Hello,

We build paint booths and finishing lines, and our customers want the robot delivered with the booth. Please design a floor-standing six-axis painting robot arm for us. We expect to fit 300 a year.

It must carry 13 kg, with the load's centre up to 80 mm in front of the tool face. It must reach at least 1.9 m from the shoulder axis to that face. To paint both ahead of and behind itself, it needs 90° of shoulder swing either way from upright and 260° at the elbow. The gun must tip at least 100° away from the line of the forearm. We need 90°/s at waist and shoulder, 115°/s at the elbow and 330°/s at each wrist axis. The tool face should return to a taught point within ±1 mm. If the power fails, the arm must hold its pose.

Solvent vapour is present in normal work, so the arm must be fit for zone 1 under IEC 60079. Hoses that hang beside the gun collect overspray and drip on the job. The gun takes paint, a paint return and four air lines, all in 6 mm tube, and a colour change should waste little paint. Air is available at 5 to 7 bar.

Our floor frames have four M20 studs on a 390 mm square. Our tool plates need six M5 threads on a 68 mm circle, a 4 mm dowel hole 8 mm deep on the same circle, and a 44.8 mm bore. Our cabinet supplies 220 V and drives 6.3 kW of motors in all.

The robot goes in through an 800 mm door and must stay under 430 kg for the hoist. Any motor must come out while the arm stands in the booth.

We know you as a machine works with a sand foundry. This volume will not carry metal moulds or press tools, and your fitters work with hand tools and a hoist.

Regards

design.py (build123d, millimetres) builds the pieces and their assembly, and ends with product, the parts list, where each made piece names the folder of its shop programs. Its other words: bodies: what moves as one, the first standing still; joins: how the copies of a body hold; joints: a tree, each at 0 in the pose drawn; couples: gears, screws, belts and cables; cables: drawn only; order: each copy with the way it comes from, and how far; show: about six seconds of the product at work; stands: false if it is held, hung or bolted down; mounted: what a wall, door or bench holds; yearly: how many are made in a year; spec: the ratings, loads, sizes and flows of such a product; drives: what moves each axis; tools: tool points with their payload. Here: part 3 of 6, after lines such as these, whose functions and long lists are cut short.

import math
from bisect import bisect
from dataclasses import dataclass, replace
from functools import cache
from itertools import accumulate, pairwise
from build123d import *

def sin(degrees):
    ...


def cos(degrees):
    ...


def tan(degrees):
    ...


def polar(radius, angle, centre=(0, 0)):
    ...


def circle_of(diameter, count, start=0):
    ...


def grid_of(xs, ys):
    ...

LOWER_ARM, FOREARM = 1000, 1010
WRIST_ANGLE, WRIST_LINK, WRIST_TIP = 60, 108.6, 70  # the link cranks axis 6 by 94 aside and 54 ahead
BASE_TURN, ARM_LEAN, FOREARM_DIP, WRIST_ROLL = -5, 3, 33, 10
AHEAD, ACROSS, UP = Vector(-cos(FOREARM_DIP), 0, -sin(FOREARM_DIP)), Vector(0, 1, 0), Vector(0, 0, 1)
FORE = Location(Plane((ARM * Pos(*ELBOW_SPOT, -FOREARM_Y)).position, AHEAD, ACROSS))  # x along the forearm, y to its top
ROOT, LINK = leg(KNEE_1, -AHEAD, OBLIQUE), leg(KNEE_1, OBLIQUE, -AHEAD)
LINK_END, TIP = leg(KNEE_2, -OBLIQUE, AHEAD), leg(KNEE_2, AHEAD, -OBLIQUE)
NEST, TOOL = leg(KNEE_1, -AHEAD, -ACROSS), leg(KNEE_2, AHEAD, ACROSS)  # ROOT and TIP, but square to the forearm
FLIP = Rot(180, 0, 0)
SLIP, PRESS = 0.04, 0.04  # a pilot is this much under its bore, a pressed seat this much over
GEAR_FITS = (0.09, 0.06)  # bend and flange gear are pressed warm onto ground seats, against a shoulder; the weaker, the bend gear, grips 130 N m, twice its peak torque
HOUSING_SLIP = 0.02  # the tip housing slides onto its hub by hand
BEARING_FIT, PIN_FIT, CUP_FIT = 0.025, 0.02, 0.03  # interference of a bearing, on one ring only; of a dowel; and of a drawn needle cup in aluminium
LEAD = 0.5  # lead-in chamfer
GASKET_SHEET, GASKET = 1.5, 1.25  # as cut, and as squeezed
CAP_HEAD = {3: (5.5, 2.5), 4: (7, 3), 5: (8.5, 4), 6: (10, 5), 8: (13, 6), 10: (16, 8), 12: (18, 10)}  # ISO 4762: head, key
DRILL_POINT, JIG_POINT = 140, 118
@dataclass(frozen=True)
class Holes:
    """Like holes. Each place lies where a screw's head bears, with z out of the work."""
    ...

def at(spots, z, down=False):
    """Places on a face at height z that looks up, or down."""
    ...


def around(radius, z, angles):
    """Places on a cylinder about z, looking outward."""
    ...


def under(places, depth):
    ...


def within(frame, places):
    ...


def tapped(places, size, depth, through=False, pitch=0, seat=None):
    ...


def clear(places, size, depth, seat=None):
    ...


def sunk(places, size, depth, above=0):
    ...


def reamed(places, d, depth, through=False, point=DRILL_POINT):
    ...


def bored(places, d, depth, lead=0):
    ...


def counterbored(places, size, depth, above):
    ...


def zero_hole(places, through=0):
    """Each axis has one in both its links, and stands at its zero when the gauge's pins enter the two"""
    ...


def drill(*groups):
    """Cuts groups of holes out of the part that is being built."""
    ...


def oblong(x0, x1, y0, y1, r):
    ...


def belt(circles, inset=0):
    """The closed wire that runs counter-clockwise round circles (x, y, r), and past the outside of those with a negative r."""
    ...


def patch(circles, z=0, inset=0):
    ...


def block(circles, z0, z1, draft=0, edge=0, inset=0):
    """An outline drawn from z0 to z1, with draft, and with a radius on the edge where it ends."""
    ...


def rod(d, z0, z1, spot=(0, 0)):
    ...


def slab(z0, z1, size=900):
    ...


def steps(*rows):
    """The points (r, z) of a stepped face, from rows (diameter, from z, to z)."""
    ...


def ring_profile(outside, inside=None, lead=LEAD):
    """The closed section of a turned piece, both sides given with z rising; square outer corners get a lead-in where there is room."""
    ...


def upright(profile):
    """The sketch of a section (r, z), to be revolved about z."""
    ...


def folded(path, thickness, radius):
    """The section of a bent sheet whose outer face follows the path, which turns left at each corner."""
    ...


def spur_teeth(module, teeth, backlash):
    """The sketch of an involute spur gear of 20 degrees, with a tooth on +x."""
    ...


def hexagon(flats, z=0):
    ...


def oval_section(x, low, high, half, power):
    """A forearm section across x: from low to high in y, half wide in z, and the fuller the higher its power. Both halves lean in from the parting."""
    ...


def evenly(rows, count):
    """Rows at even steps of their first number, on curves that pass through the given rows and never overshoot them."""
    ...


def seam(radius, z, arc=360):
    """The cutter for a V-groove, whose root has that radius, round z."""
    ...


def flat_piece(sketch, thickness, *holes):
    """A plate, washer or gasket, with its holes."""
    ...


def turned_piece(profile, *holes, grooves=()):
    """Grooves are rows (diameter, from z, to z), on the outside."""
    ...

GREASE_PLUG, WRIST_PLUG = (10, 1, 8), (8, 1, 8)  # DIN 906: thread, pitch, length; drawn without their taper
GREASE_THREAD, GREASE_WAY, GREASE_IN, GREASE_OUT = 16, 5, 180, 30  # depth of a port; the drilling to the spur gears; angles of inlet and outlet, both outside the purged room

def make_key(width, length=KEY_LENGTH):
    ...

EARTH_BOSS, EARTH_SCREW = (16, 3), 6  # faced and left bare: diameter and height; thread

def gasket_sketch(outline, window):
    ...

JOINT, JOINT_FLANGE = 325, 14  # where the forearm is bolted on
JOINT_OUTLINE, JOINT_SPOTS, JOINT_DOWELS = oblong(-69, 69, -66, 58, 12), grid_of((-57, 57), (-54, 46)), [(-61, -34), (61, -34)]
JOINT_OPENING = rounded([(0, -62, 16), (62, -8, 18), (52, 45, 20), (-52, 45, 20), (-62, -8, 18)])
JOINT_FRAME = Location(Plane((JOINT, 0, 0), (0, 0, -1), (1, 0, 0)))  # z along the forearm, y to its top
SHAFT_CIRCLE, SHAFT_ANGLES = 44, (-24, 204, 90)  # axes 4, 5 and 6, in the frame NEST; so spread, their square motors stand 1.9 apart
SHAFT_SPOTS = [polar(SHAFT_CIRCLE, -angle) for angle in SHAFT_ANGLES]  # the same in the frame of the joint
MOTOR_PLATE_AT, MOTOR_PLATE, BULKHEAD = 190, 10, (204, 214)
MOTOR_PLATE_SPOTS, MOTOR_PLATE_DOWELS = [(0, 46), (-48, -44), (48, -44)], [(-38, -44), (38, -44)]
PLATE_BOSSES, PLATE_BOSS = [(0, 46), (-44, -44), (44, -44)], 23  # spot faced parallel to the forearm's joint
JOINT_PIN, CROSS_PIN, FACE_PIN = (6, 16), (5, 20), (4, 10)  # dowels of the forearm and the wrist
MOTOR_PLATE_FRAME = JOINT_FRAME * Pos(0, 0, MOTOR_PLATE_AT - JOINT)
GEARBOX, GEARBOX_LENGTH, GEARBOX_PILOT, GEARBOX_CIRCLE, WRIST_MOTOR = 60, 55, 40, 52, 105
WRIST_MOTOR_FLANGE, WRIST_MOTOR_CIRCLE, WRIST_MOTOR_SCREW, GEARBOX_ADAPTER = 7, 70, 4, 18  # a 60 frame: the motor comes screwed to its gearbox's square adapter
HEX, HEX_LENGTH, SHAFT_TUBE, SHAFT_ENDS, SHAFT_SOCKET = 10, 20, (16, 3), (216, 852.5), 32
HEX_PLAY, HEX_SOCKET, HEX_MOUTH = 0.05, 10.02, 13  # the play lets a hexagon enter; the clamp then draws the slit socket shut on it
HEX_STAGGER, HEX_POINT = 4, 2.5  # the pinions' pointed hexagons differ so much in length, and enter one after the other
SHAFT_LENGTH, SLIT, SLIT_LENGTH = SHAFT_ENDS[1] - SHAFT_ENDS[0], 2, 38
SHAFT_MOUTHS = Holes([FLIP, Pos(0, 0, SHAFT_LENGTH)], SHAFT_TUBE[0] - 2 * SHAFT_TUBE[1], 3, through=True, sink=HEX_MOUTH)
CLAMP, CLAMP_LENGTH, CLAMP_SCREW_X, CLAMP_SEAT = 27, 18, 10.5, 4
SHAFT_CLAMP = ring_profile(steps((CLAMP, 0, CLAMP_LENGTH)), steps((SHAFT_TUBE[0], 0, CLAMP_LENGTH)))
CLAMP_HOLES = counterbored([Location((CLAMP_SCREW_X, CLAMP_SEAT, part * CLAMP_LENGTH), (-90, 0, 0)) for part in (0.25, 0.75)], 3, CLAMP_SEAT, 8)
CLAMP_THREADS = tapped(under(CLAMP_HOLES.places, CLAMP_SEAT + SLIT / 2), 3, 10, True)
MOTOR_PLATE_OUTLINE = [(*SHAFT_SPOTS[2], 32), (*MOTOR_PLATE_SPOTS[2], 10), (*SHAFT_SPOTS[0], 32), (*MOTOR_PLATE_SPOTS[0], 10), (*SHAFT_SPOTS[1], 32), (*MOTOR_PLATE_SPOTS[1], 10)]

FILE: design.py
PLATE_GASKET = [circle for shaft, boss in ((2, 2), (0, 0), (1, 1)) for circle in ((*SHAFT_SPOTS[shaft], 28), (*PLATE_BOSSES[boss], -PLATE_BOSS / 2 - 1))]  # it passes inside the screws' bosses
LOOM_SPOT, LOOM_HOLE = (0, 6), 14
MOTOR_PLATE_HOLES = (bored(at(SHAFT_SPOTS, 0, down=True), GEARBOX_PILOT, MOTOR_PLATE, LEAD), clear(at(MOTOR_PLATE_SPOTS, 0, down=True), 8, MOTOR_PLATE),
                     sunk(at([(x + u, y + v) for x, y in SHAFT_SPOTS for u, v in circle_of(GEARBOX_CIRCLE, 4, 45)], MOTOR_PLATE), 5, MOTOR_PLATE),
                     Holes(at([LOOM_SPOT], MOTOR_PLATE), LOOM_HOLE, MOTOR_PLATE, through=True, sink=LOOM_HOLE + 2), reamed(at(MOTOR_PLATE_DOWELS, 0, down=True), CROSS_PIN[0], MOTOR_PLATE, True))
GEARMOTOR_PLACES = [FORE * MOTOR_PLATE_FRAME * Pos(*spot, 0) for spot in SHAFT_SPOTS]  # z toward the wrist
GEARBOX_THREADS = tapped(at(circle_of(GEARBOX_CIRCLE, 4, 45), 0), 5, 12)
GEARMOTOR_END = -GEARBOX_LENGTH - WRIST_MOTOR
GEARMOTOR_SOCKETS = [(-14, 14), (14, 14)]
GEARMOTOR_SQUARE = oblong(-GEARBOX / 2, GEARBOX / 2, -GEARBOX / 2, GEARBOX / 2, 3)


def make_motor_plate():
    return flat_piece(patch(MOTOR_PLATE_OUTLINE), MOTOR_PLATE, *MOTOR_PLATE_HOLES)


def make_gearbox_case():
    with BuildPart() as case:
        revolve(upright(ring_profile(steps((GEARBOX, -GEARBOX_LENGTH, 0), (GEARBOX_PILOT - SLIP, 0, 3)), steps((30.1, -GEARBOX_LENGTH, -4), (17.1, -4, 3)))), Axis.Z)
        extrude(Pos(0, 0, -GEARBOX_LENGTH) * Face(belt(GEARMOTOR_SQUARE), [Wire.make_circle(GEARBOX_PILOT / 2)]), GEARBOX_ADAPTER, dir=UP)
        drill(GEARBOX_THREADS)
    return case.part


def make_gearbox_output():
    shoulder = SHAFT_ENDS[0] - MOTOR_PLATE_AT - 0.5
    with BuildPart() as output:
        revolve(upright(ring_profile(steps((30, -30, -4.1), (17, -4.1, shoulder)))), Axis.Z)
        extrude(hexagon(HEX - HEX_PLAY, shoulder), HEX_LENGTH, dir=UP)
    return output.part


def make_wrist_motor_case():
    back, spots = -GEARBOX_LENGTH - WRIST_MOTOR_FLANGE, circle_of(WRIST_MOTOR_CIRCLE, 4, 45)
    with BuildPart() as motor:
        add(block(GEARMOTOR_SQUARE, -GEARBOX_LENGTH, GEARMOTOR_END + 8))
        with BuildSketch(Plane.XY.offset(back)), PolarLocations(GEARBOX * cos(45), 4, 45):  # behind the flange, each corner is fluted for its screw
            SlotOverall(2 * (GEARBOX * cos(45) - WRIST_MOTOR_CIRCLE / 2) + 10, 10)
        extrude(amount=-WRIST_MOTOR, mode=Mode.SUBTRACT)
        add([rod(CAP_HEAD[WRIST_MOTOR_SCREW][0], back, back - WRIST_MOTOR_SCREW, spot) for spot in spots])
        add([rod(12, GEARMOTOR_END + 9, GEARMOTOR_END, spot) for spot in GEARMOTOR_SOCKETS])
        add(rod(34.1, -GEARBOX_LENGTH, GEARMOTOR_END + 24), mode=Mode.SUBTRACT)
    return motor.part


def make_wrist_motor_rotor():
    return turned_piece(ring_profile(steps((34, GEARMOTOR_END + 24.1, -GEARBOX_LENGTH - 0.1), (14, -GEARBOX_LENGTH - 0.1, -30.2))))


def make_drive_shaft():
    outside, wall = SHAFT_TUBE
    with BuildPart() as shaft:
        with BuildSketch():
            Circle(outside / 2)
            Circle(outside / 2 - wall, mode=Mode.SUBTRACT)
        extrude(amount=SHAFT_LENGTH)
        drill(SHAFT_MOUTHS)
        for z in (0, SHAFT_LENGTH - SHAFT_SOCKET):
            extrude(hexagon(HEX_SOCKET, z), SHAFT_SOCKET, dir=UP, mode=Mode.SUBTRACT)
        with BuildSketch(Plane.YZ), Locations((0, 0), (0, SHAFT_LENGTH)):
            SlotOverall(2 * SLIT_LENGTH, SLIT, rotation=90)
        extrude(amount=outside, both=True, mode=Mode.SUBTRACT)
    return shaft.part


def make_shaft_clamp():
    with BuildPart() as clamp:
        revolve(upright(SHAFT_CLAMP), Axis.Z)
        drill(CLAMP_HOLES, CLAMP_THREADS)
        with BuildSketch():
            Rectangle(CLAMP, SLIT, align=(Align.MIN, Align.CENTER))
        extrude(amount=CLAMP_LENGTH, mode=Mode.SUBTRACT)
    return clamp.part


# ---------------------------------------------------------------- forearm, in the frame FORE
MOUTH, MOUTH_BORE, MOUTH_DEPTH = 970, 116, 44
MOUTH_STEP, MOUTH_SLIP = (120, 23.5), 0.08  # the wrist base's collar stops on this step: diameter and depth; the screws draw the wall onto its pilot
# along the forearm: bottom, top, half width, fullness
FOREARM_ROWS = [(JOINT + 4, -61, 55, 61, 2.8), (550, -61, 54, 61, 2.9), (700, -62, 52, 61, 2.8), (820, -65, 50, 66, 2.9), (885, -67, 52, 68, 2.7), (935, -65, 65, 65, 2), (MOUTH + 4, -64, 64, 64, 2)]
FOREARM_ROOM = [(JOINT + 8, -56, 50, 56, 2.8), (550, -56, 49, 56, 2.9), (700, -57, 47, 56, 2.8), (820, -60.5, 45, 61.5, 2.9), (885, -62, 47, 63, 2.7), (MOUTH - MOUTH_DEPTH - 1, -59.5, 57.5, 60, 2)]
SPOUT_AXIS = Location((336, 82, 0), (0, 0, -15))  # the conduit's socket; x into it
SPOUT_FRAME = SPOUT_AXIS * Rot(0, -90, 0)
SPOUT, SPOUT_BORE, SPOUT_LENGTH, CONDUIT = 60, 48, 198, 46
SPOUT_MOUTH = (51, 24)  # cast, for the conduit's rubber sleeve, which is 2 larger: diameter and depth
PAD_TOP, PAD_THICKNESS, PAD_FIRST, PAD_PITCH, PAD_ROWS = 58, 12, 545, 70, 28  # equipment pad: ten M8, tapped through
TOP_FRAME = Location((0, PAD_TOP, 0), (-90, 0, 0))
PAD_HOLES = grid_of([PAD_FIRST + k * PAD_PITCH for k in range(5)], (-PAD_ROWS, PAD_ROWS))
PAD_STRIPS = [[(PAD_FIRST, y, 9), (PAD_FIRST + 4 * PAD_PITCH, y, 9)] for y in (-PAD_ROWS, PAD_ROWS)]
SPOUT_THROAT = [(360, 0, 14), (410, 0, 14)]
# The hoses leave by a slot in the socket and go back in by one before the wrist. Each slot has a faced rim, and is shut by a rubber sheet under a screwed frame
SLOT_PLACES = [SPOUT_AXIS * Location((143, SPOUT / 2 + 1, 0), (-90, 0, 0)), TOP_FRAME * Pos(822, 0, 0)]
HOSE_SLOT, SLOT_RIM, SLOT_SPOTS, SLOT_DEPTH, SLOT_FRAME = [(-18, 0, 16), (18, 0, 16)], oblong(-43, 43, -23, 23, 6), grid_of((-36, 36), (-16, 16)), 16, 4
PAINT_TUBE, EARTH_LEAD, LOOM = 6, 4.4, 8
SLOT_SLANT, SLOT_SPREAD, TUBE_ANGLES = 45, 9.5, (90, 150, 30, 330, 270, 210)  # the leads cross the sheets aslant, each in a tight hole of its own
SLOT_TUBES = [polar(SLOT_SPREAD, angle) for angle in TUBE_ANGLES]
# x, y and diameter: six tubes round the solvent's, and the loom; six tubes round the gun's earth lead
SLOT_LEADS = ([*((-6 + u / cos(SLOT_SLANT), v, PAINT_TUBE) for u, v in SLOT_TUBES), (-6, 0, PAINT_TUBE), (19, 0, LOOM)],
              [*((-11 - u / cos(SLOT_SLANT), v, PAINT_TUBE) for u, v in SLOT_TUBES), (-11, 0, EARTH_LEAD)])
DRAIN, DRAINS_AT = 6, (88, 125)  # in the underside below the wrist base, for what a burst tube spills
MOUTH_SCREW_AT, MOUTH_SCREW_ANGLES, MOUTH_SCREW_RADIUS, MOUTH_SCREW = 77, range(0, 360, 60), 66.5, 6
MOUTH_SINK = 18  # so wide a countersink takes the whole head under the round wall
MOUTH_PIN_ANGLES, MOUTH_PLUG_ANGLES, MOUTH_WALL = (30, 255), (150, 270), MOUTH_SCREW_RADIUS - MOUTH_BORE / 2 + 1
ROLL_ZERO_AT, WRIST_ZERO_ANGLE = 48, 180
FOREARM_SEAM = (64.5, 87, 140)  # across the underside, behind the mouth: radius, distance from the knee, arc
ON_FOREARM = FORE.inverse() * NEST
FOREARM_JOINT_HOLES = (clear(within(JOINT_FRAME, at(JOINT_SPOTS, JOINT_FLANGE)), 8, JOINT_FLANGE), reamed(within(JOINT_FRAME, at(JOINT_DOWELS, 0, down=True)), JOINT_PIN[0], JOINT_PIN[1] / 2 + 1))
FOREARM_STEP = bored(within(ON_FOREARM, at([(0, 0)], FOREARM - MOUTH, down=True)), *MOUTH_STEP, LEAD)
FOREARM_MOUTH = bored(under(FOREARM_STEP.places, MOUTH_STEP[1]), MOUTH_BORE, MOUTH_DEPTH - MOUTH_STEP[1] + 3.5)
FOREARM_MOUTH_HOLES = (replace(sunk(within(ON_FOREARM, around(MOUTH_SCREW_RADIUS, MOUTH_SCREW_AT, MOUTH_SCREW_ANGLES)), MOUTH_SCREW, MOUTH_WALL), sink=MOUTH_SINK),
                       reamed(within(ON_FOREARM, around(MOUTH_SCREW_RADIUS, MOUTH_SCREW_AT, MOUTH_PIN_ANGLES)), CROSS_PIN[0], MOUTH_WALL, True),
                       Holes(within(ON_FOREARM, around(MOUTH_SCREW_RADIUS, MOUTH_SCREW_AT, MOUTH_PLUG_ANGLES)), WRIST_PLUG[0] + 1, MOUTH_WALL, through=True),
                       zero_hole(within(FORE.inverse() * ROOT, around(MOUTH_SCREW_RADIUS, ROLL_ZERO_AT, [WRIST_ZERO_ANGLE])), MOUTH_WALL))
FOREARM_PAD_THREADS = tapped(within(TOP_FRAME, at(PAD_HOLES, 0)), 8, 22, True)
FOREARM_SLOT_THREADS = tapped([place * spot for place in SLOT_PLACES for spot in at(SLOT_SPOTS, 0)], 4, SLOT_DEPTH + 4, True)
FOREARM_DRAINS = Holes([ON_FOREARM * around(68, z, [90])[0] for z in DRAINS_AT], DRAIN, 9.5, through=True)


def forearm_outer(stock=0):
    with BuildPart() as arm:
        add(Solid.make_loft([oval_section(*row) for row in evenly(FOREARM_ROWS, 30)]))
        add(JOINT_FRAME * slab(MOUTH + stock - JOINT, FOREARM), mode=Mode.SUBTRACT)
        add(JOINT_FRAME * block(JOINT_OUTLINE, -stock, JOINT_FLANGE))
        add(SPOUT_FRAME * block([(0, 0, SPOUT / 2)], 0, -SPOUT_LENGTH, 0, 20))
        add([TOP_FRAME * block(strip, -PAD_THICKNESS - 4, stock) for strip in PAD_STRIPS])
        add([place * block(SLOT_RIM, -SLOT_DEPTH, stock) for place in SLOT_PLACES])
        add(ON_FOREARM * Rot(0, 0, 90 - FOREARM_SEAM[2] / 2) * seam(*FOREARM_SEAM), mode=Mode.SUBTRACT)
    return arm.part


def forearm_room():
    with BuildPart() as room:
        add(Solid.make_loft([oval_section(*row) for row in evenly(FOREARM_ROOM, 24)]))
        add(JOINT_FRAME * block(JOINT_OPENING, -3, 9, inset=1))
        add(ON_FOREARM * rod(MOUTH_BORE - 6, FOREARM - MOUTH - 3, FOREARM - MOUTH + MOUTH_DEPTH + 4))
        add(SPOUT_FRAME * block([(0, 0, SPOUT_BORE / 2)], 3, 20 - SPOUT_LENGTH, 0, 16))
        add(SPOUT_FRAME * rod(SPOUT_MOUTH[0], 3, -SPOUT_MOUTH[1]))
        add(TOP_FRAME * block(SPOUT_THROAT, -20, 6))
        add([TOP_FRAME * block(strip, -PAD_THICKNESS - 4, 0, inset=1) for strip in PAD_STRIPS], mode=Mode.SUBTRACT)
        add([place * block(HOSE_SLOT, -SLOT_DEPTH - 6, 8) for place in SLOT_PLACES])
    return room.part


def make_forearm():
    with BuildPart() as arm:
        add(forearm_outer())
        add(forearm_room(), mode=Mode.SUBTRACT)
        drill(*FOREARM_JOINT_HOLES, FOREARM_STEP, FOREARM_MOUTH, *FOREARM_MOUTH_HOLES, FOREARM_PAD_THREADS, FOREARM_SLOT_THREADS, FOREARM_DRAINS)
    return arm.part


SLOT_FRAME_HOLES = clear(at(SLOT_SPOTS, SLOT_FRAME), 4, SLOT_FRAME)


def make_slot_frame():
    return flat_piece(gasket_sketch(SLOT_RIM, HOSE_SLOT), SLOT_FRAME, SLOT_FRAME_HOLES)


def lead_holes(k):
    """The outlines of the holes in the rear (0) or the front (1) slot's sheet."""
    return [[(x + side * (d / cos(SLOT_SLANT) - d + GASKET_SHEET * tan(SLOT_SLANT)) / 2, y, d / 2) for side in (-1, 1)] for x, y, d in SLOT_LEADS[k]]


def make_slot_seal(k):
    return flat_piece(Face(belt(SLOT_RIM), [belt(hole) for hole in lead_holes(k)]), GASKET_SHEET, clear(at(SLOT_SPOTS, GASKET_SHEET), 4, GASKET_SHEET))


RAIL, RAIL_OUTLINE = 5, oblong(PAD_FIRST - 14, PAD_FIRST + 3 * PAD_PITCH + 14, -PAD_ROWS - 12, PAD_ROWS + 12, 8)
VALVES, VALVE_FOOT = [(580, 12), (650, 12), (720, -12)], 4  # flush valve, regulator, and the dump valve in the return
VALVE_SPOTS, FLUSH_SPOTS, RAIL_BOND = grid_of([0], (-18, 18)), grid_of([0], (-21, 21)), (751, 0)
VALVE_SCREW_SPOTS = [(x + u, y + v) for (x, y), spots in zip(VALVES, (FLUSH_SPOTS, VALVE_SPOTS, VALVE_SPOTS)) for u, v in spots]
RAIL_HOLES = clear(at(PAD_HOLES[:8], RAIL), 8, RAIL), tapped(at(VALVE_SCREW_SPOTS, RAIL), 4, RAIL, True), tapped(at([RAIL_BOND], RAIL), EARTH_SCREW, RAIL, True)


def make_valve_rail():
    return flat_piece(patch(RAIL_OUTLINE), RAIL, *RAIL_HOLES)


# ---------------------------------------------------------------- wrist: every piece lies along z of its leg, measured from the knee
HOSE_BORE, SEAL_BORE, SEAL_BORE_END = 32, 40, 30  # the tubes are ground wider at their bevels, for the liners' seals
HOSE_MOUTH, HOSE_FLARE = 36, 20  # the inner tube turns round the hoses, and its tail is flared where they enter: diameter and angle
BEARING_WIDTH, INNER_BEARING, MIDDLE_BEARING, OUTER_BEARING = 8, (50, 66), (60, 76), (80, 96)  # four-point ball bearings
TAIL_BEARING, KEEPER_BEARING, CAGE = (45, 58, 7), (40, 52, 7), (52, 57, 12)  # an open 6809, a 6808-2RS and a needle cage K52x57x12 carry the three tubes at their spur gears
FRONT_BEARING, REAR_BEARING = (10, 14, 12), (12, 18, 14)  # each pinion lies between an HK1012 and an HK1214, and floats with its shaft
SHOULDER_STEP = 5  # a shoulder stands this much over a bearing's bore, or under its outside
INNER_AT, MIDDLE_AT, ROLL_AT, FRONT_AT = 27, 40, 59, 74  # bearings along ROOT
BEND_AT, LINK_AT, FLANGE_AT = 37, 70, 34  # bearings along LINK, LINK and TIP
# The bevels are set from the flange's side, by shims of 0.2 to 0.8 under outer rings that slide in their seats, so no press fit is undone for it: first the link hub's,
# then the link tube's, the link bevel's, which takes out the link tube's end float, and the flange hub's. A thinner shim closes the first and the last mesh, and opens the second
SHIM = 0.5
PROUD, SKIRT = 1.5, 1  # the outer rings of axes 4, 5 and 6 stand so far out of their seats; each retainer centres on its ring by a skirt, and clamps it without meeting the housing
WRIST_MODULE, WRIST_TEETH, RING_WIDTH = 1, (20, 68), 15
WRIST_BACKLASH, BEVEL_BACKLASH = 0.05, 0.04  # of each gear: a spur pair bears 0.14 of warp and run-out; in all 10, 16 and 27 minutes of play at axes 4, 5 and 6, or 0.3 each way at the flange
RING_AT, THRUST_WASHER = (87, 103, 125), 1  # where the teeth of roll, bend and flange begin
GEAR_HUB, BEND_GEAR_BORE, BEND_GEAR_SEAT, FLANGE_GEAR_BORE, FLANGE_GEAR_BOSS = 65, 51, 14, 42, 0.9
TAIL_JOURNAL, KEEPER_JOURNAL = (bearing[0] - 0.01 for bearing in (TAIL_BEARING, KEEPER_BEARING))
BASE_END, KEEPER = RING_AT[2] + RING_WIDTH + 1, REAR_BEARING[2]
RETAINER, THIN_SEAL = 6, 4
TRACK = RETAINER + 1  # width of the hardened rings that the seals of axes 4 and 5 run on
SPIGOT, SPIGOT_ENDS, COLLAR, COLLAR_GRIP = 94, (34, 44), 118, 4  # the root housing is screwed and dowelled to the roll hub's collar
COLLAR_SPOTS, COLLAR_DOWELS = circle_of(102.5, 8, 22.5), circle_of(102.5, 2, 90)

NUT_THREAD, NUT_PITCH, NUT, NUT_WIDTH = 78, 1, 89, 6  # it clamps the roll bearing on its hub
NUT_LOCK_ANGLES = (0, 120, 240)  # three set screws lock it, their brass tips on the hub's thread
SET_SCREW_BRASS_D, SET_SCREW_BRASS_L, SET_SCREW_BRASS_PITCH = 3, 5, 0.5  # thread, length with the tip, pitch
SET_SCREW_BRASS_KEY, SET_SCREW_BRASS_SOCKET = 1.5, 1.8  # hexagon socket: across flats, depth
SET_SCREW_BRASS_TIP, SET_SCREW_BRASS_OUT, SET_SCREW_BRASS_IN = 1.4, 0.7, 0.8  # the tip: diameter, how far it stands out, how deep it sits
LINK_SEAT, TIP_SCREW, TIP_SCREW_AT, RADIAL_ANGLES = 78, (6, 16), 62, (45, 135, 225, 315)
CONE_SEAT, CONE_OFFSET, CONE_TIP = 7, 0.3, 1.5  # the tip housing's four set screws meet their seats so far off centre, and wedge it against seal ring and bearing
TIP_KEY, TIP_KEY_AT, TIP_KEY_ANGLE, TIP_KEY_DEPTH = (6, 14), 61, 22.5, 4  # a key clocks it and turns it: width and length
FLANGE_SEAT, HUB_SPOTS, HUB_DOWELS = 62, circle_of(53, 8, 22.5), circle_of(52, 2)
LINK_SPIGOT, LINK_LAP, LINK_SCREW_AT, LINK_SCREW_ANGLES = 43, 14, 60, (0, 90, 180, 270)  # the link bevel's spigot is screwed into the link tube, through holes in the link hub
LINK_BODY, LINK_ACCESS = INNER_BEARING[0] - 0.2, 10


@dataclass(frozen=True)
class Bevel:
    """One of two equal straight bevel gears whose apex is the knee; 20 degrees, with stub teeth."""

    teeth: int
    radius: float
    face: float = 7
    root_radius: float = 1.25
    backlash: float = BEVEL_BACKLASH
    cone: float = 90 - WRIST_ANGLE / 2

    @property
    def module(self):
        return 2 * self.radius / self.teeth

    @property
    def distance(self):
        return self.radius / sin(self.cone)

    @property
    def toe(self):
        return 1 - self.face / self.distance

    def point(self, height, scale=1):
        """r and z on the back cone, so high over the pitch cone."""
        return scale * (self.radius + height * cos(self.cone)), scale * (self.distance * cos(self.cone) - height * sin(self.cone))

    def outside(self, back_d):
        """Face cone and back cone, down to the diameter of the body behind the teeth."""
        return [self.point(0.85 * self.module, self.toe), self.point(0.85 * self.module), self.point((back_d / 2 - self.radius) / cos(self.cone))]

    @property
    def dish(self):
        """Where the cone inside the teeth ends."""
        return self.point(-1.65 * self.module, self.toe)

    def flank(self):
        """Three points (across, height) of a gap's flank at the heel, from the root up: the involute of the back cone."""
        pitch, points = self.radius / cos(self.cone), []
        for height in (-1.2 * self.module, -0.1 * self.module, self.module):
            roll = math.acos(min(1, pitch * cos(20) / (pitch + height)))
            turn = (math.pi * self.module / 2 + self.backlash) / (2 * pitch) - tan(20) + math.radians(20) + math.tan(roll) - roll
            points.append(((pitch + height) * math.sin(turn), height - (pitch + height) * (1 - math.cos(turn))))
        return points

    def section(self, scale):
        """The plane across the gap on +x, at that share of the cone distance: x across, y the height."""
        r, z = self.point(0, scale)
        return Plane((r, 0, z), (0, -1, 0), (sin(self.cone), 0, cos(self.cone)))

    def gap(self):
        wires = []
        for scale in (self.toe - 0.07, 1.1):
            with BuildSketch() as section:
                with BuildLine():
                    low, middle, high = [(x * scale, y * scale) for x, y in self.flank()]
                    ThreePointArc(low, middle, high)
                    Polyline(high, (high[0], high[1] + 1), (0, high[1] + 1))
                    Line((0, low[1]), low)
                    mirror(about=Plane.YZ)
                make_face()
                fillet(vertices().filter_by(lambda v: abs(v.Y - low[1]) < 1e-6 and abs(v.X) > 0.1), self.root_radius * min(1, scale * 1.25))
            wires.append(self.section(scale) * section.sketch.face().outer_wire())
        return Solid.make_loft(wires, ruled=True)


INNER_BEVEL, OUTER_BEVEL = Bevel(18, 32), Bevel(24, 44)  # the roots are rounded for a ball cutter


def bevel_profile(bevel, back_d, outside, inside, *mouth):
    """A bevel gear's blank: its cones, then rows (diameter, to z) outside and inside, and the point (r, z) where a flared bore ends."""
    cones = bevel.outside(back_d)
    rows = [[(d, start, end) for (d, end), start in zip(side, [first] + [z for _, z in side])] for side, first in ((outside, cones[-1][1]), (inside, bevel.dish[1]))]
    return ring_profile(cones[:2] + steps(*rows[0]), [bevel.dish, *steps(*rows[1]), *mouth], 0.4)


def seat(bearing, start):
    """Rows (diameter, to z) of a bore that a bearing slides into at start, and that stops its outer ring."""
    return [(bearing[1], start + BEARING_WIDTH), (bearing[1] - SHOULDER_STEP, start + BEARING_WIDTH + 1.5)]


def inner_head(start):
    """Rows (diameter, to z) behind an inner bevel, to the end of the bearing that is pressed on at start."""
    return [(61, start - 1), (INNER_BEARING[0] + SHOULDER_STEP, start), (INNER_BEARING[0] + BEARING_FIT, start + BEARING_WIDTH)]


def hose_bore(end):
    return [(SEAL_BORE, SEAL_BORE_END), (HOSE_BORE, end)]


TAIL_AT, TAIL_END = RING_AT[1] + BEND_GEAR_SEAT, BASE_END + KEEPER_BEARING[2]
LINK_RING_AT, LINK_TUBE_END = WRIST_LINK - LINK_AT - BEARING_WIDTH, LINK_SCREW_AT + LINK_LAP / 2
LINK_RING_END, LINK_RING_PLACE = WRIST_LINK - LINK_TUBE_END + LINK_LAP, LINK_END * Rot(0, 0, -WRIST_ROLL)
RING_GEAR, NUT_AT, ROLL_HUB_END = WRIST_MODULE * (WRIST_TEETH[1] + 2), ROLL_AT + BEARING_WIDTH, RING_AT[0] + RING_WIDTH
CAGE_AT = ROLL_HUB_END - CAGE[2] - 0.2
INNER_TUBE = bevel_profile(INNER_BEVEL, 61, [*inner_head(INNER_AT), (TAIL_JOURNAL, RING_AT[2] - FLANGE_GEAR_BOSS), (FLANGE_GEAR_BORE + GEAR_FITS[1], RING_AT[2] + RING_WIDTH), (KEEPER_JOURNAL, TAIL_END)],
                           hose_bore(TAIL_END - (HOSE_MOUTH - HOSE_BORE) / 2 / tan(HOSE_FLARE)), (HOSE_MOUTH / 2, TAIL_END))
MIDDLE_TUBE = bevel_profile(OUTER_BEVEL, 85, [(85, 33), (72, MIDDLE_AT - 1), (MIDDLE_BEARING[0] + SHOULDER_STEP, MIDDLE_AT), (MIDDLE_BEARING[0] + BEARING_FIT, MIDDLE_AT + BEARING_WIDTH), (CAGE[0], RING_AT[1]),
                                               (BEND_GEAR_BORE + GEAR_FITS[0], TAIL_AT - 0.5)], [*seat(INNER_BEARING, INNER_AT), (TAIL_BEARING[0] + 1, TAIL_AT - 0.5)])
ROLL_HUB = ring_profile(steps((SPIGOT - SLIP, *SPIGOT_ENDS), (COLLAR, SPIGOT_ENDS[1], ROLL_AT - TRACK), (OUTER_BEARING[0] + BEARING_FIT, ROLL_AT - TRACK, NUT_AT - 1),
                              (NUT_THREAD, NUT_AT - 1, NUT_AT + NUT_WIDTH - 0.6), (NUT_THREAD - 2 * NUT_PITCH, NUT_AT + NUT_WIDTH), (RING_GEAR, NUT_AT + NUT_WIDTH, ROLL_HUB_END)),
                        steps((MIDDLE_BEARING[1], SPIGOT_ENDS[0], MIDDLE_AT + BEARING_WIDTH), (MIDDLE_BEARING[1] - SHOULDER_STEP, MIDDLE_AT + BEARING_WIDTH, MIDDLE_AT + BEARING_WIDTH + 1.5),
                              (CAGE[0] + 3, MIDDLE_AT + BEARING_WIDTH + 1.5, CAGE_AT), (CAGE[1], CAGE_AT, ROLL_HUB_END)), 0.4)
ROLL_HUB_GROOVES = [(GEAR_HUB, NUT_AT + NUT_WIDTH, RING_AT[0]), (NUT_THREAD - 2 * NUT_PITCH, NUT_AT - 1, NUT_AT + 0.5)]  # the hob and the threading tool run out here
LINK_HUB = bevel_profile(OUTER_BEVEL, 85, [(85, BEND_AT), (OUTER_BEARING[0] + BEARING_FIT, BEND_AT + BEARING_WIDTH + TRACK - 0.2), (LINK_SEAT - HOUSING_SLIP, LINK_AT + BEARING_WIDTH)],
                         [(INNER_BEARING[1], INNER_AT + BEARING_WIDTH + SHIM), (INNER_BEARING[1] - SHOULDER_STEP, LINK_AT - SHIM), (INNER_BEARING[1], LINK_AT + BEARING_WIDTH)])
LINK_TUBE = bevel_profile(INNER_BEVEL, 61, [*inner_head(INNER_AT), (LINK_BODY, LINK_TUBE_END)], [*hose_bore(LINK_TUBE_END - LINK_LAP - 0.5), (LINK_SPIGOT, LINK_TUBE_END)])
LINK_RING = bevel_profile(INNER_BEVEL, 61, [*inner_head(LINK_RING_AT), (LINK_BODY, LINK_RING_END - LINK_LAP), (LINK_SPIGOT - HOUSING_SLIP, LINK_RING_END)], hose_bore(LINK_RING_END))
FLANGE_HUB = bevel_profile(INNER_BEVEL, 65, [(65, FLANGE_AT), (MIDDLE_BEARING[0] + BEARING_FIT, FLANGE_AT + BEARING_WIDTH), (MIDDLE_BEARING[0] - SLIP, FLANGE_SEAT)], [(SEAL_BORE, FLANGE_SEAT)])
ROLL_HUB_HOLES = (counterbored(at(COLLAR_SPOTS, SPIGOT_ENDS[1] + COLLAR_GRIP), 4, COLLAR_GRIP, ROLL_AT - TRACK - SPIGOT_ENDS[1] - COLLAR_GRIP),
                  reamed(at(COLLAR_DOWELS, SPIGOT_ENDS[1], down=True), FACE_PIN[0] - PIN_FIT, FACE_PIN[1] / 2), zero_hole(around(COLLAR / 2, ROLL_ZERO_AT, [WRIST_ZERO_ANGLE])),
                  Holes(around(GEAR_HUB / 2, (NUT_AT + NUT_WIDTH + RING_AT[0]) / 2, RADIAL_ANGLES), GREASE_WAY, (GEAR_HUB - CAGE[0]) / 2, through=True))
LINK_HUB_HOLES = (Holes(around(LINK_SEAT / 2, TIP_SCREW_AT - CONE_OFFSET, RADIAL_ANGLES), 2.5, 3, sink=CONE_SEAT, point=JIG_POINT),
                  Holes(around(LINK_SEAT / 2, LINK_SCREW_AT, LINK_SCREW_ANGLES), LINK_ACCESS, 9.5, through=True))
TIP_KEY_PLACE = around(LINK_SEAT / 2 - TIP_KEY_DEPTH, TIP_KEY_AT, [TIP_KEY_ANGLE])[0]
LINK_TUBE_HOLES = sunk(around(LINK_BODY / 2, LINK_SCREW_AT, LINK_SCREW_ANGLES), 4, 4)
LINK_RING_THREADS = tapped(within(LINK_RING_PLACE.inverse() * LINK, around(LINK_SPIGOT / 2, LINK_SCREW_AT, LINK_SCREW_ANGLES)), 4, 6, True)
FLANGE_HUB_HOLES = tapped(at(HUB_SPOTS, FLANGE_SEAT), 3, 9), reamed(at(HUB_DOWELS, FLANGE_SEAT), FACE_PIN[0] - PIN_FIT, FACE_PIN[1] / 2)
SEAL_RING = ring_profile(steps((OUTER_BEARING[0] + SHOULDER_STEP, 0, TRACK)), steps((OUTER_BEARING[0], 0, TRACK)), 0.3)
NUT_HOLES = Holes(around(NUT / 2, NUT_WIDTH / 2, RADIAL_ANGLES), 2.5, 2.5, point=JIG_POINT)  # for a pin spanner
NUT_THREADS = tapped(around(NUT / 2, NUT_WIDTH / 2, NUT_LOCK_ANGLES), SET_SCREW_BRASS_D, (NUT - NUT_THREAD) / 2 + 0.5, True)


def make_bevel_gear(bevel, profile, half_pitch, *holes):
    """half_pitch: a tooth lies on +x, not a gap."""
    with BuildPart() as gear:
        revolve(upright(profile), Axis.Z)
        gap = bevel.gap()
        add([Rot(0, 0, 360 * (k + half_pitch / 2) / bevel.teeth) * gap for k in range(bevel.teeth)], mode=Mode.SUBTRACT)
        drill(*holes)
    return gear.part


def make_link_hub():
    with BuildPart() as hub:
        add(make_bevel_gear(OUTER_BEVEL, LINK_HUB, 1, *LINK_HUB_HOLES))
        add(TIP_KEY_PLACE * make_key(*TIP_KEY), mode=Mode.SUBTRACT)
    return hub.part


def tooth_gaps(teeth, start):
    """What the hob takes out of one of the wrist's spur gears."""
    gaps = Face(Wire.make_circle(WRIST_MODULE * (teeth / 2 + 2))) - spur_teeth(WRIST_MODULE, teeth, WRIST_BACKLASH)
    return Solid.extrude(Pos(0, 0, start) * gaps.face(), UP * RING_WIDTH)


def make_roll_hub():
    with BuildPart() as hub:
        add(turned_piece(ROLL_HUB, *ROLL_HUB_HOLES, grooves=ROLL_HUB_GROOVES))
        add(tooth_gaps(WRIST_TEETH[1], RING_AT[0]), mode=Mode.SUBTRACT)
    return hub.part


def nut_profile(bore=NUT_THREAD):
    return ring_profile(steps((OUTER_BEARING[0] + SHOULDER_STEP, 0), (NUT, 0.6, NUT_WIDTH)), steps((bore, 0, NUT_WIDTH)), 0.2)


def make_roll_nut():
    return turned_piece(nut_profile(), NUT_HOLES, NUT_THREADS)


def make_seal_ring():
    return turned_piece(SEAL_RING)


# Pressed to their shoulders, the bend gear holds the middle tube against the thrust washer, and the flange gear the inner tube within 0.1 of the bearing in the bend gear
BEND_GEAR_END = BEND_GEAR_SEAT + TAIL_BEARING[2]
BEND_GEAR = ring_profile(steps((RING_GEAR, 0, RING_WIDTH), (GEAR_HUB, RING_WIDTH, BEND_GEAR_END)), steps((BEND_GEAR_BORE, 0, BEND_GEAR_SEAT), (TAIL_BEARING[1], BEND_GEAR_SEAT, BEND_GEAR_END)), 0.4)
FLANGE_GEAR = ring_profile(steps((TAIL_BEARING[0] + 4, -FLANGE_GEAR_BOSS, 0), (RING_GEAR, 0, RING_WIDTH)), steps((FLANGE_GEAR_BORE, -FLANGE_GEAR_BOSS, RING_WIDTH)), 0.4)


def make_ring_gear(profile):
    with BuildPart() as gear:
        revolve(upright(profile), Axis.Z)
        add(tooth_gaps(WRIST_TEETH[1], 0), mode=Mode.SUBTRACT)
    return gear.part


PINION_BODY, PINION_HEX_AT = 16, FOREARM - SHAFT_ENDS[1] - 1
PINION_SPOTS = [polar(SHAFT_CIRCLE, angle) for angle in SHAFT_ANGLES]
RING_TURN = (NEST.inverse() * ROOT).orientation.Z
PINION_TURNS = [angle + 180 + 180 / WRIST_TEETH[0] + (angle - RING_TURN) * WRIST_TEETH[1] / WRIST_TEETH[0] for angle in SHAFT_ANGLES]  # each in mesh with its ring gear
PINION_PLACES = [NEST * Location((*spot, 0), (0, 0, turn)) for spot, turn in zip(PINION_SPOTS, PINION_TURNS)]
PINION_HEXES = [HEX_LENGTH + HEX_POINT + HEX_STAGGER * k for k in range(3)]


def wrist_pinion_profile(k):
    start, end, tip, blank = RING_AT[k], RING_AT[k] + RING_WIDTH, PINION_HEX_AT + PINION_HEXES[k], REAR_BEARING[0] - 0.2
    rows = [(FRONT_BEARING[0], FRONT_AT + 0.5, RING_AT[0]), (PINION_BODY, RING_AT[0], start), (WRIST_MODULE * (WRIST_TEETH[0] + 2), start, end), (PINION_BODY, end, BASE_END - 1),
            (REAR_BEARING[0], BASE_END - 1, PINION_HEX_AT - 0.5), (blank, PINION_HEX_AT - 0.5, tip - HEX_POINT)]
    return ring_profile([*steps(*(row for row in rows if row[1] < row[2])), (blank / 2 - HEX_POINT, tip)], lead=0.4)


def make_wrist_pinion(k):
    with BuildPart() as pinion:
        revolve(upright(wrist_pinion_profile(k)), Axis.Z)
        add(tooth_gaps(WRIST_TEETH[0], RING_AT[k]), mode=Mode.SUBTRACT)
        extrude(Pos(0, 0, PINION_HEX_AT) * (Face(Wire.make_circle(HEX)) - hexagon(HEX - HEX_PLAY)), PINION_HEXES[k], dir=UP, mode=Mode.SUBTRACT)
    return pinion.part


BASE_COLLAR_END, BASE_ROUND_END, FRONT_END = FOREARM - MOUTH + MOUTH_STEP[1], FOREARM - MOUTH + MOUTH_DEPTH, FRONT_AT + FRONT_BEARING[2]
WRIST_BASE = ring_profile(steps((MOUTH_STEP[0] - 0.4, ROLL_AT + PROUD, BASE_COLLAR_END), (MOUTH_BORE - MOUTH_SLIP, BASE_COLLAR_END, BASE_END)),
                          steps((OUTER_BEARING[1], ROLL_AT + PROUD, NUT_AT), (OUTER_BEARING[1] - SHOULDER_STEP, NUT_AT, FRONT_AT), (RING_GEAR + 0.6, FRONT_AT, BASE_END)), 0.4)
WRIST_BASE_LOBES = [(*PINION_SPOTS[0], 13.8), (*polar(2, 33), 40), (*PINION_SPOTS[2], 13.8), (*polar(2, 147), 40), (*PINION_SPOTS[1], 13.8), (0, -2, 40)]
RETAINER_SPOTS = {OUTER_BEARING: circle_of(103, 6), MIDDLE_BEARING: circle_of(83, 6)}
ROLL_RETAINER_SPOTS = [polar(52, angle) for angle in (12, 68, 112, 168, 230, 310)]  # its screws come from behind, between the lobes
KEEPER_SPOTS, KEEPER_DOWELS = ([polar(41, angle) for angle in angles] for angles in ((-48, 66, 114, 228), (0, 180)))
WRIST_BASE_BORES = (Holes(at(PINION_SPOTS, BASE_END), WRIST_MODULE * (WRIST_TEETH[0] + 3), BASE_END - FRONT_END, "bore"), reamed(at(PINION_SPOTS, FRONT_END), FRONT_BEARING[1] - CUP_FIT, FRONT_BEARING[2] + 1),
                    tapped(at(KEEPER_SPOTS, BASE_END), 4, 12), reamed(at(KEEPER_DOWELS, BASE_END), FACE_PIN[0] - PIN_FIT, FACE_PIN[1] / 2))
WRIST_BASE_HOLES = (clear(at(ROLL_RETAINER_SPOTS, BASE_ROUND_END), 4, BASE_ROUND_END - ROLL_AT), tapped(around(MOUTH_BORE / 2, MOUTH_SCREW_AT, MOUTH_SCREW_ANGLES), MOUTH_SCREW, 11),
                    reamed(around(MOUTH_BORE / 2, MOUTH_SCREW_AT, MOUTH_PIN_ANGLES), CROSS_PIN[0] - PIN_FIT, 13.5, point=JIG_POINT))
KEEPER_HOLES = (reamed(at(PINION_SPOTS, 0, down=True), REAR_BEARING[1] - CUP_FIT, KEEPER, True), bored(at([(0, 0)], 0, down=True), KEEPER_BEARING[1] - BEARING_FIT, KEEPER_BEARING[2], LEAD),
                bored(at([(0, 0)], KEEPER), KEEPER_BEARING[1] - 4, KEEPER, 2), reamed(at(KEEPER_DOWELS, 0, down=True), FACE_PIN[0], FACE_PIN[1] / 2 + 1), counterbored(at(KEEPER_SPOTS, KEEPER - 4), 4, KEEPER - 4, 4))
ROLL_RETAINER_THREADS = tapped(at([(x, -y) for x, y in ROLL_RETAINER_SPOTS], -SKIRT, down=True), 4, RETAINER + SKIRT, True)


def wrist_port(radius, z, angles, depth):
    """Grease goes in at the wrist base's lower port, and fills the spur gears' room until it shows at the upper one. With that shut, it goes on through the roll hub's
    cross holes and the open bearings, to the bevels and the ports of both housings."""
    return tapped(around(radius, z, angles), WRIST_PLUG[0], depth, True, WRIST_PLUG[1])


WRIST_BASE_PORT = wrist_port(MOUTH_BORE / 2, MOUTH_SCREW_AT, MOUTH_PLUG_ANGLES, 23)


def make_wrist_base():
    with BuildPart() as base:
        revolve(upright(WRIST_BASE), Axis.Z)
        extrude(Pos(0, 0, BASE_ROUND_END) * Face(Wire.make_circle(MOUTH_BORE), [belt(WRIST_BASE_LOBES)]), BASE_END, dir=UP, mode=Mode.SUBTRACT)
        drill(*WRIST_BASE_BORES, *WRIST_BASE_HOLES, WRIST_BASE_PORT)
    return base.part


def make_keeper_plate():
    return flat_piece(patch(WRIST_BASE_LOBES), KEEPER, *KEEPER_HOLES)


def retainer_profile(bearing, outside=None):
    return ring_profile(steps((outside or bearing[1] + 16, -SKIRT, RETAINER)), steps((bearing[1] + SLIP, -SKIRT, 0), (bearing[1] - 4, 0, RETAINER)), 0.4)


def make_roll_retainer():
    return turned_piece(retainer_profile(OUTER_BEARING, MOUTH_BORE), ROLL_RETAINER_THREADS)


def retainer_holes(bearing):
    return sunk(at(RETAINER_SPOTS[bearing], RETAINER), 3, RETAINER + SKIRT)


def make_retainer(bearing):
    return turned_piece(retainer_profile(bearing), retainer_holes(bearing))


# The two housings are elbows: the mouth with its bearing lies on z, the socket that grips the hub before it on SOCKET
SOCKET = Rot(0, 180 - WRIST_ANGLE, 0) * Rot(0, 0, 180)
ROOT_RADIUS, ROOT_CORE, ROOT_MOUTH = 56, 44, BEND_AT + BEARING_WIDTH
TIP_RADIUS, TIP_END_RADIUS, TIP_CORE, TIP_MOUTH = 53, 46, 32, FLANGE_AT + BEARING_WIDTH
TIP_BACK = WRIST_LINK - ROOT_MOUTH - TRACK
ROOT_FACE, TIP_FACE = ROOT_MOUTH - PROUD, TIP_MOUTH - PROUD


def mouth_holes(bearing, face, floor):
    """A bearing's seat with room for its shim, the gear's room down to the floor, and the retainer's threads."""
    return (bored(at([(0, 0)], face), bearing[1], BEARING_WIDTH - PROUD + SHIM, LEAD), bored(at([(0, 0)], face), bearing[1] - SHOULDER_STEP, face - floor),
            tapped(within(Rot(0, 0, 30), at(RETAINER_SPOTS[bearing], face)), 3, 10))


ROOT_HOLES, TIP_HOLES = mouth_holes(OUTER_BEARING, ROOT_FACE, 16), mouth_holes(MIDDLE_BEARING, TIP_FACE, 10)
ROOT_SOCKET_HOLES = (bored(within(SOCKET, at([(0, 0)], SPIGOT_ENDS[1])), SPIGOT, SPIGOT_ENDS[1] - 16, LEAD), tapped(within(SOCKET, at(COLLAR_SPOTS, SPIGOT_ENDS[1])), 4, 10),
                     reamed(within(SOCKET, at(COLLAR_DOWELS, SPIGOT_ENDS[1])), FACE_PIN[0], FACE_PIN[1] / 2 + 1))
ON_TIP = TIP.inverse() * LINK
TIP_SOCKET_HOLES = (bored(within(SOCKET, at([(0, 0)], TIP_BACK)), LINK_SEAT, TIP_BACK - LINK_RING_AT + 0.5, LEAD), bored(within(SOCKET, at([(0, 0)], TIP_BACK)), MIDDLE_BEARING[1] - SHOULDER_STEP, TIP_BACK - 10),
                    tapped(within(ON_TIP, around(TIP_RADIUS, TIP_SCREW_AT, RADIAL_ANGLES)), TIP_SCREW[0], TIP_RADIUS - LINK_SEAT / 2 + 0.5, True))
KEYWAY_PLACE, KEYWAY_LENGTH = ON_TIP * Location((0, 0, ROOT_MOUTH + TRACK), (0, 0, TIP_KEY_ANGLE)) * FLIP, TIP_KEY[1] + 3
KEYWAY = oblong(LINK_SEAT / 2 - 5, LINK_SEAT / 2 + 4.2, -(TIP_KEY[0] + HOUSING_SLIP) / 2, (TIP_KEY[0] + HOUSING_SLIP) / 2, 2.2)
ROOT_PORT, TIP_PORT = (wrist_port(radius + 1.2, 0, [angle], 14) for radius, angle in ((ROOT_RADIUS, 270), (TIP_RADIUS, 135)))
TIP_SEAM = (TIP_RADIUS - 0.5, -8, 170)  # round the outside of the knee: radius, z, arc
ROOT_ZERO = zero_hole(around(ROOT_RADIUS, ROOT_MOUTH - 6, [WRIST_ZERO_ANGLE]))
TIP_ZERO = zero_hole(within(ON_TIP, around(TIP_RADIUS - 0.5, ROOT_MOUTH + TRACK + 6, [WRIST_ZERO_ANGLE])) + around(TIP_END_RADIUS + 2, TIP_MOUTH - 6, [WRIST_ZERO_ANGLE]))
# On the outside of the knee each housing has a boss, which is bored with its socket: a screw draws the liner's rim into that bore, and so onto the tubes' axes
LINER_RIM, LINER_LEDGE, LINER_SCREW_AT = 70, -4, 4
LINER_SEAT = bored(within(SOCKET, at([(0, 0)], 16)), LINER_RIM, 16 - LINER_LEDGE)
ROOT_LINER_HOLE, TIP_LINER_HOLE = (sunk(within(SOCKET, around(radius + 0.5, LINER_SCREW_AT, [180])), 4, radius + 1 - LINER_RIM / 2, 2) for radius in (ROOT_RADIUS, TIP_RADIUS))


def elbow_body(radius, mouth, socket, end_radius=None):
    """Two legs that meet in a ball."""
    ball = radius * 1.02
    neck = (radius, math.sqrt(ball**2 - radius**2))
    with BuildPart() as body:
        with BuildSketch(Plane.XZ):
            with BuildLine():
                ThreePointArc((0, -ball), polar(ball, -45), neck)
                Polyline(neck, (end_radius or radius, mouth), (0, mouth), (0, -ball))
            make_face()
        revolve(axis=Axis.Z)
        add(SOCKET * rod(1.8 * radius, 0.6 * radius, 2 * radius), mode=Mode.SUBTRACT)
        add(SOCKET * Rot(0, 0, 180) * rod(2 * radius - 1, 0.2 * radius, socket))
    return body.part


def liner_boss():
    return SOCKET * Rot(0, -90, 0) * block([(LINER_LEDGE, 0, 13), (LINER_SCREW_AT, 0, 13)], TIP_RADIUS, LINER_RIM / 2 - 7, 10)


def root_outer(stock=0):
    return elbow_body(ROOT_RADIUS, ROOT_FACE + stock, SPIGOT_ENDS[1] + stock)


def root_room():
    return elbow_body(ROOT_CORE, ROOT_MOUTH + 8, SPIGOT_ENDS[1] + 8) - liner_boss()


def make_root_housing():
    with BuildPart() as housing:
        add(root_outer())
        add(root_room(), mode=Mode.SUBTRACT)
        drill(*ROOT_HOLES, *ROOT_SOCKET_HOLES, LINER_SEAT, ROOT_LINER_HOLE, ROOT_PORT, ROOT_ZERO)
    return housing.part


def tip_outer(stock=0):
    with BuildPart() as body:
        add(elbow_body(TIP_RADIUS, TIP_FACE, TIP_BACK + stock, TIP_END_RADIUS))
        add(Rot(0, 0, 180 - TIP_SEAM[2] / 2) * seam(*TIP_SEAM), mode=Mode.SUBTRACT)
        if stock:
            add(rod(2 * TIP_END_RADIUS, TIP_FACE, TIP_FACE + stock))
    return body.part


def tip_room():
    with BuildPart() as room:
        Sphere(TIP_RADIUS - 12)
        add([Rot(0, 0, 180) * rod(2 * TIP_CORE, 16, TIP_MOUTH + 8), SOCKET * rod(2 * TIP_CORE, 16, TIP_BACK + 8), SOCKET * rod(LINK_SEAT - 4, LINK_RING_AT + 2, TIP_BACK + 8)])
        add(liner_boss(), mode=Mode.SUBTRACT)
    return room.part


def make_tip_housing():
    with BuildPart() as housing:
        add(tip_outer())
        add(tip_room(), mode=Mode.SUBTRACT)
        drill(*TIP_HOLES, *TIP_SOCKET_HOLES, LINER_SEAT, TIP_LINER_HOLE, TIP_PORT, TIP_ZERO)
        add(KEYWAY_PLACE * block(KEYWAY, 0, -KEYWAY_LENGTH), mode=Mode.SUBTRACT)
    return housing.part


LINER, LINER_BORE, LINER_ROOT, LINER_LEG, LINER_BACK = SEAL_BORE - 0.6, 31, 11.5, 28, -32
LINER_BODY = [(0, 0, 20.5), (26, -10.5, 10), (26, 10.5, 10)]  # behind the rim
LINER_GROOVE, LINER_SEAL_AT = (35.1, 2.2), 23  # a PTFE rotary seal on each leg runs in the ground bore of its tube, and shuts the grease in
LINER_LEGS = [Pos(0, 0, LINER_LEG), SOCKET * Pos(0, 0, LINER_LEG)]
LINER_BORES = bored(LINER_LEGS, LINER_BORE, LINER_LEG, 1)
LINER_PILOT = Holes(around(LINER_RIM / 2, LINER_SCREW_AT, [180]), 3.2, 13, point=JIG_POINT)  # the screw forms its own thread


def make_hose_liner():
    """Its first leg, on z, lies in its housing's socket."""
    spigot = turned_piece(ring_profile(steps((LINER, LINER_ROOT, LINER_LEG)), lead=0), grooves=[(LINER_GROOVE[0], LINER_SEAL_AT, LINER_SEAL_AT + LINER_GROOVE[1])])
    with BuildPart() as liner:
        add([rod(LINER_RIM - HOUSING_SLIP, LINER_LEDGE, LINER_ROOT), block(LINER_BODY, LINER_LEDGE, LINER_BACK)])
        add(SOCKET * slab(LINER_ROOT, 60), mode=Mode.SUBTRACT)
        add([spigot, SOCKET * spigot])
        drill(LINER_BORES, LINER_PILOT)
        Sphere(LINER_BORE / 2 - 0.02, mode=Mode.SUBTRACT)
    return liner.part


# Tool flange: bore 44.8, six M5 on a circle of 68, dowel hole 4, 8 deep
FLANGE_D, FLANGE_BORE, FLANGE_SPOTS, FLANGE_DOWEL = 80, 44.8, circle_of(68, 6), polar(34, 90)
TOOL_FLANGE = ring_profile(steps((MIDDLE_BEARING[0] + SHOULDER_STEP, TIP_MOUTH, TIP_MOUTH + RETAINER + 1), (FLANGE_D, TIP_MOUTH + RETAINER + 1, WRIST_TIP)),
                           steps((MIDDLE_BEARING[0], TIP_MOUTH, FLANGE_SEAT + 0.2), (FLANGE_BORE, FLANGE_SEAT + 0.2, WRIST_TIP)))
FLANGE_FACE_HOLES = tapped(at(FLANGE_SPOTS, WRIST_TIP), 5, 9), reamed(at([FLANGE_DOWEL], WRIST_TIP), 4, 8)
FLANGE_WEB, FLANGE_SINK = WRIST_TIP - FLANGE_SEAT - 0.2, 3.5  # eight screws draw the flange onto its bearing's inner ring, and two pins turn it
FLANGE_HOLES = (counterbored(at(HUB_SPOTS, WRIST_TIP - FLANGE_SINK), 3, FLANGE_WEB - FLANGE_SINK, FLANGE_SINK), reamed(at(HUB_DOWELS, WRIST_TIP), FACE_PIN[0], FLANGE_WEB, True),
                zero_hole(within(TOOL.inverse() * TIP, around(FLANGE_D / 2, TIP_MOUTH + TRACK + 5, [WRIST_ZERO_ANGLE]))))


def make_tool_flange():
    return turned_piece(TOOL_FLANGE, *FLANGE_FACE_HOLES, *FLANGE_HOLES)


# ---------------------------------------------------------------- spray gun and its bracket
BRACKET, BRACKET_SIDE, BRACKET_HALF = 4, 54, 30
BRACKET_PLACE = TOOL * Pos(0, 0, WRIST_TIP)
GUN_MOUNT = (24, 86)  # y and z of the middle between the gun's two screws
GUN_PLACE = Location((BRACKET_PLACE * Pos(0, *GUN_MOUNT)).position)  # upright, x rearward
GUN_SPOTS, GUN_AXIS = [(-12, 0), (12, 0)], -44
GUN_PORTS, BRACKET_BORE = grid_of((-17, -1, 15), (-11, 11)), 45  # the middle two ports take paint and its return, the others air
BRACKET_PATH = [(FLANGE_D / 2 - 4, 0), (BRACKET_SIDE, 0), (BRACKET_SIDE, 20)]
BRACKET_ARM = [(-BRACKET_HALF, 20), (BRACKET_HALF, 20), (GUN_MOUNT[0] + 18, GUN_MOUNT[1] - 20), (GUN_MOUNT[0] + 18, GUN_MOUNT[1] + 20), (GUN_MOUNT[0] - 18, GUN_MOUNT[1] + 20)]
BRACKET_FACE_HOLES = clear(at(FLANGE_SPOTS, BRACKET), 5, BRACKET), Holes(at([(0, 0)], BRACKET), BRACKET_BORE, BRACKET, through=True), Holes(at([FLANGE_DOWEL], BRACKET), 4.2, BRACKET, through=True)
GUN_SCREW_PLACES = [Location((x, BRACKET_SIDE, z), (-90, 0, 0)) for x, z in GUN_SPOTS]
GUN_THREADS = tapped(under(GUN_SCREW_PLACES, BRACKET), 6, 12), tapped(at(GUN_PORTS, 14), 6, 7), tapped(at([(0, 35)], 8), EARTH_SCREW, 9)
BRACKET_ARM_HOLES = clear(within(BRACKET_PLACE.inverse() * GUN_PLACE, GUN_SCREW_PLACES), 6, BRACKET)


def make_gun_bracket():
    with BuildPart() as bracket:
        with BuildSketch():
            Circle(FLANGE_D / 2)
            Rectangle(BRACKET_PATH[0][0] + 1, 2 * BRACKET_HALF, align=(Align.MIN, Align.CENTER))
        extrude(amount=BRACKET)
        extrude(Plane.XZ * folded(BRACKET_PATH, BRACKET, BRACKET), BRACKET_HALF, both=True)
        with BuildSketch(Plane.YZ.offset(BRACKET_SIDE - BRACKET)):
            Polygon(*BRACKET_ARM, align=None)
        extrude(amount=BRACKET)
        drill(*BRACKET_FACE_HOLES, BRACKET_ARM_HOLES)
    return bracket.part
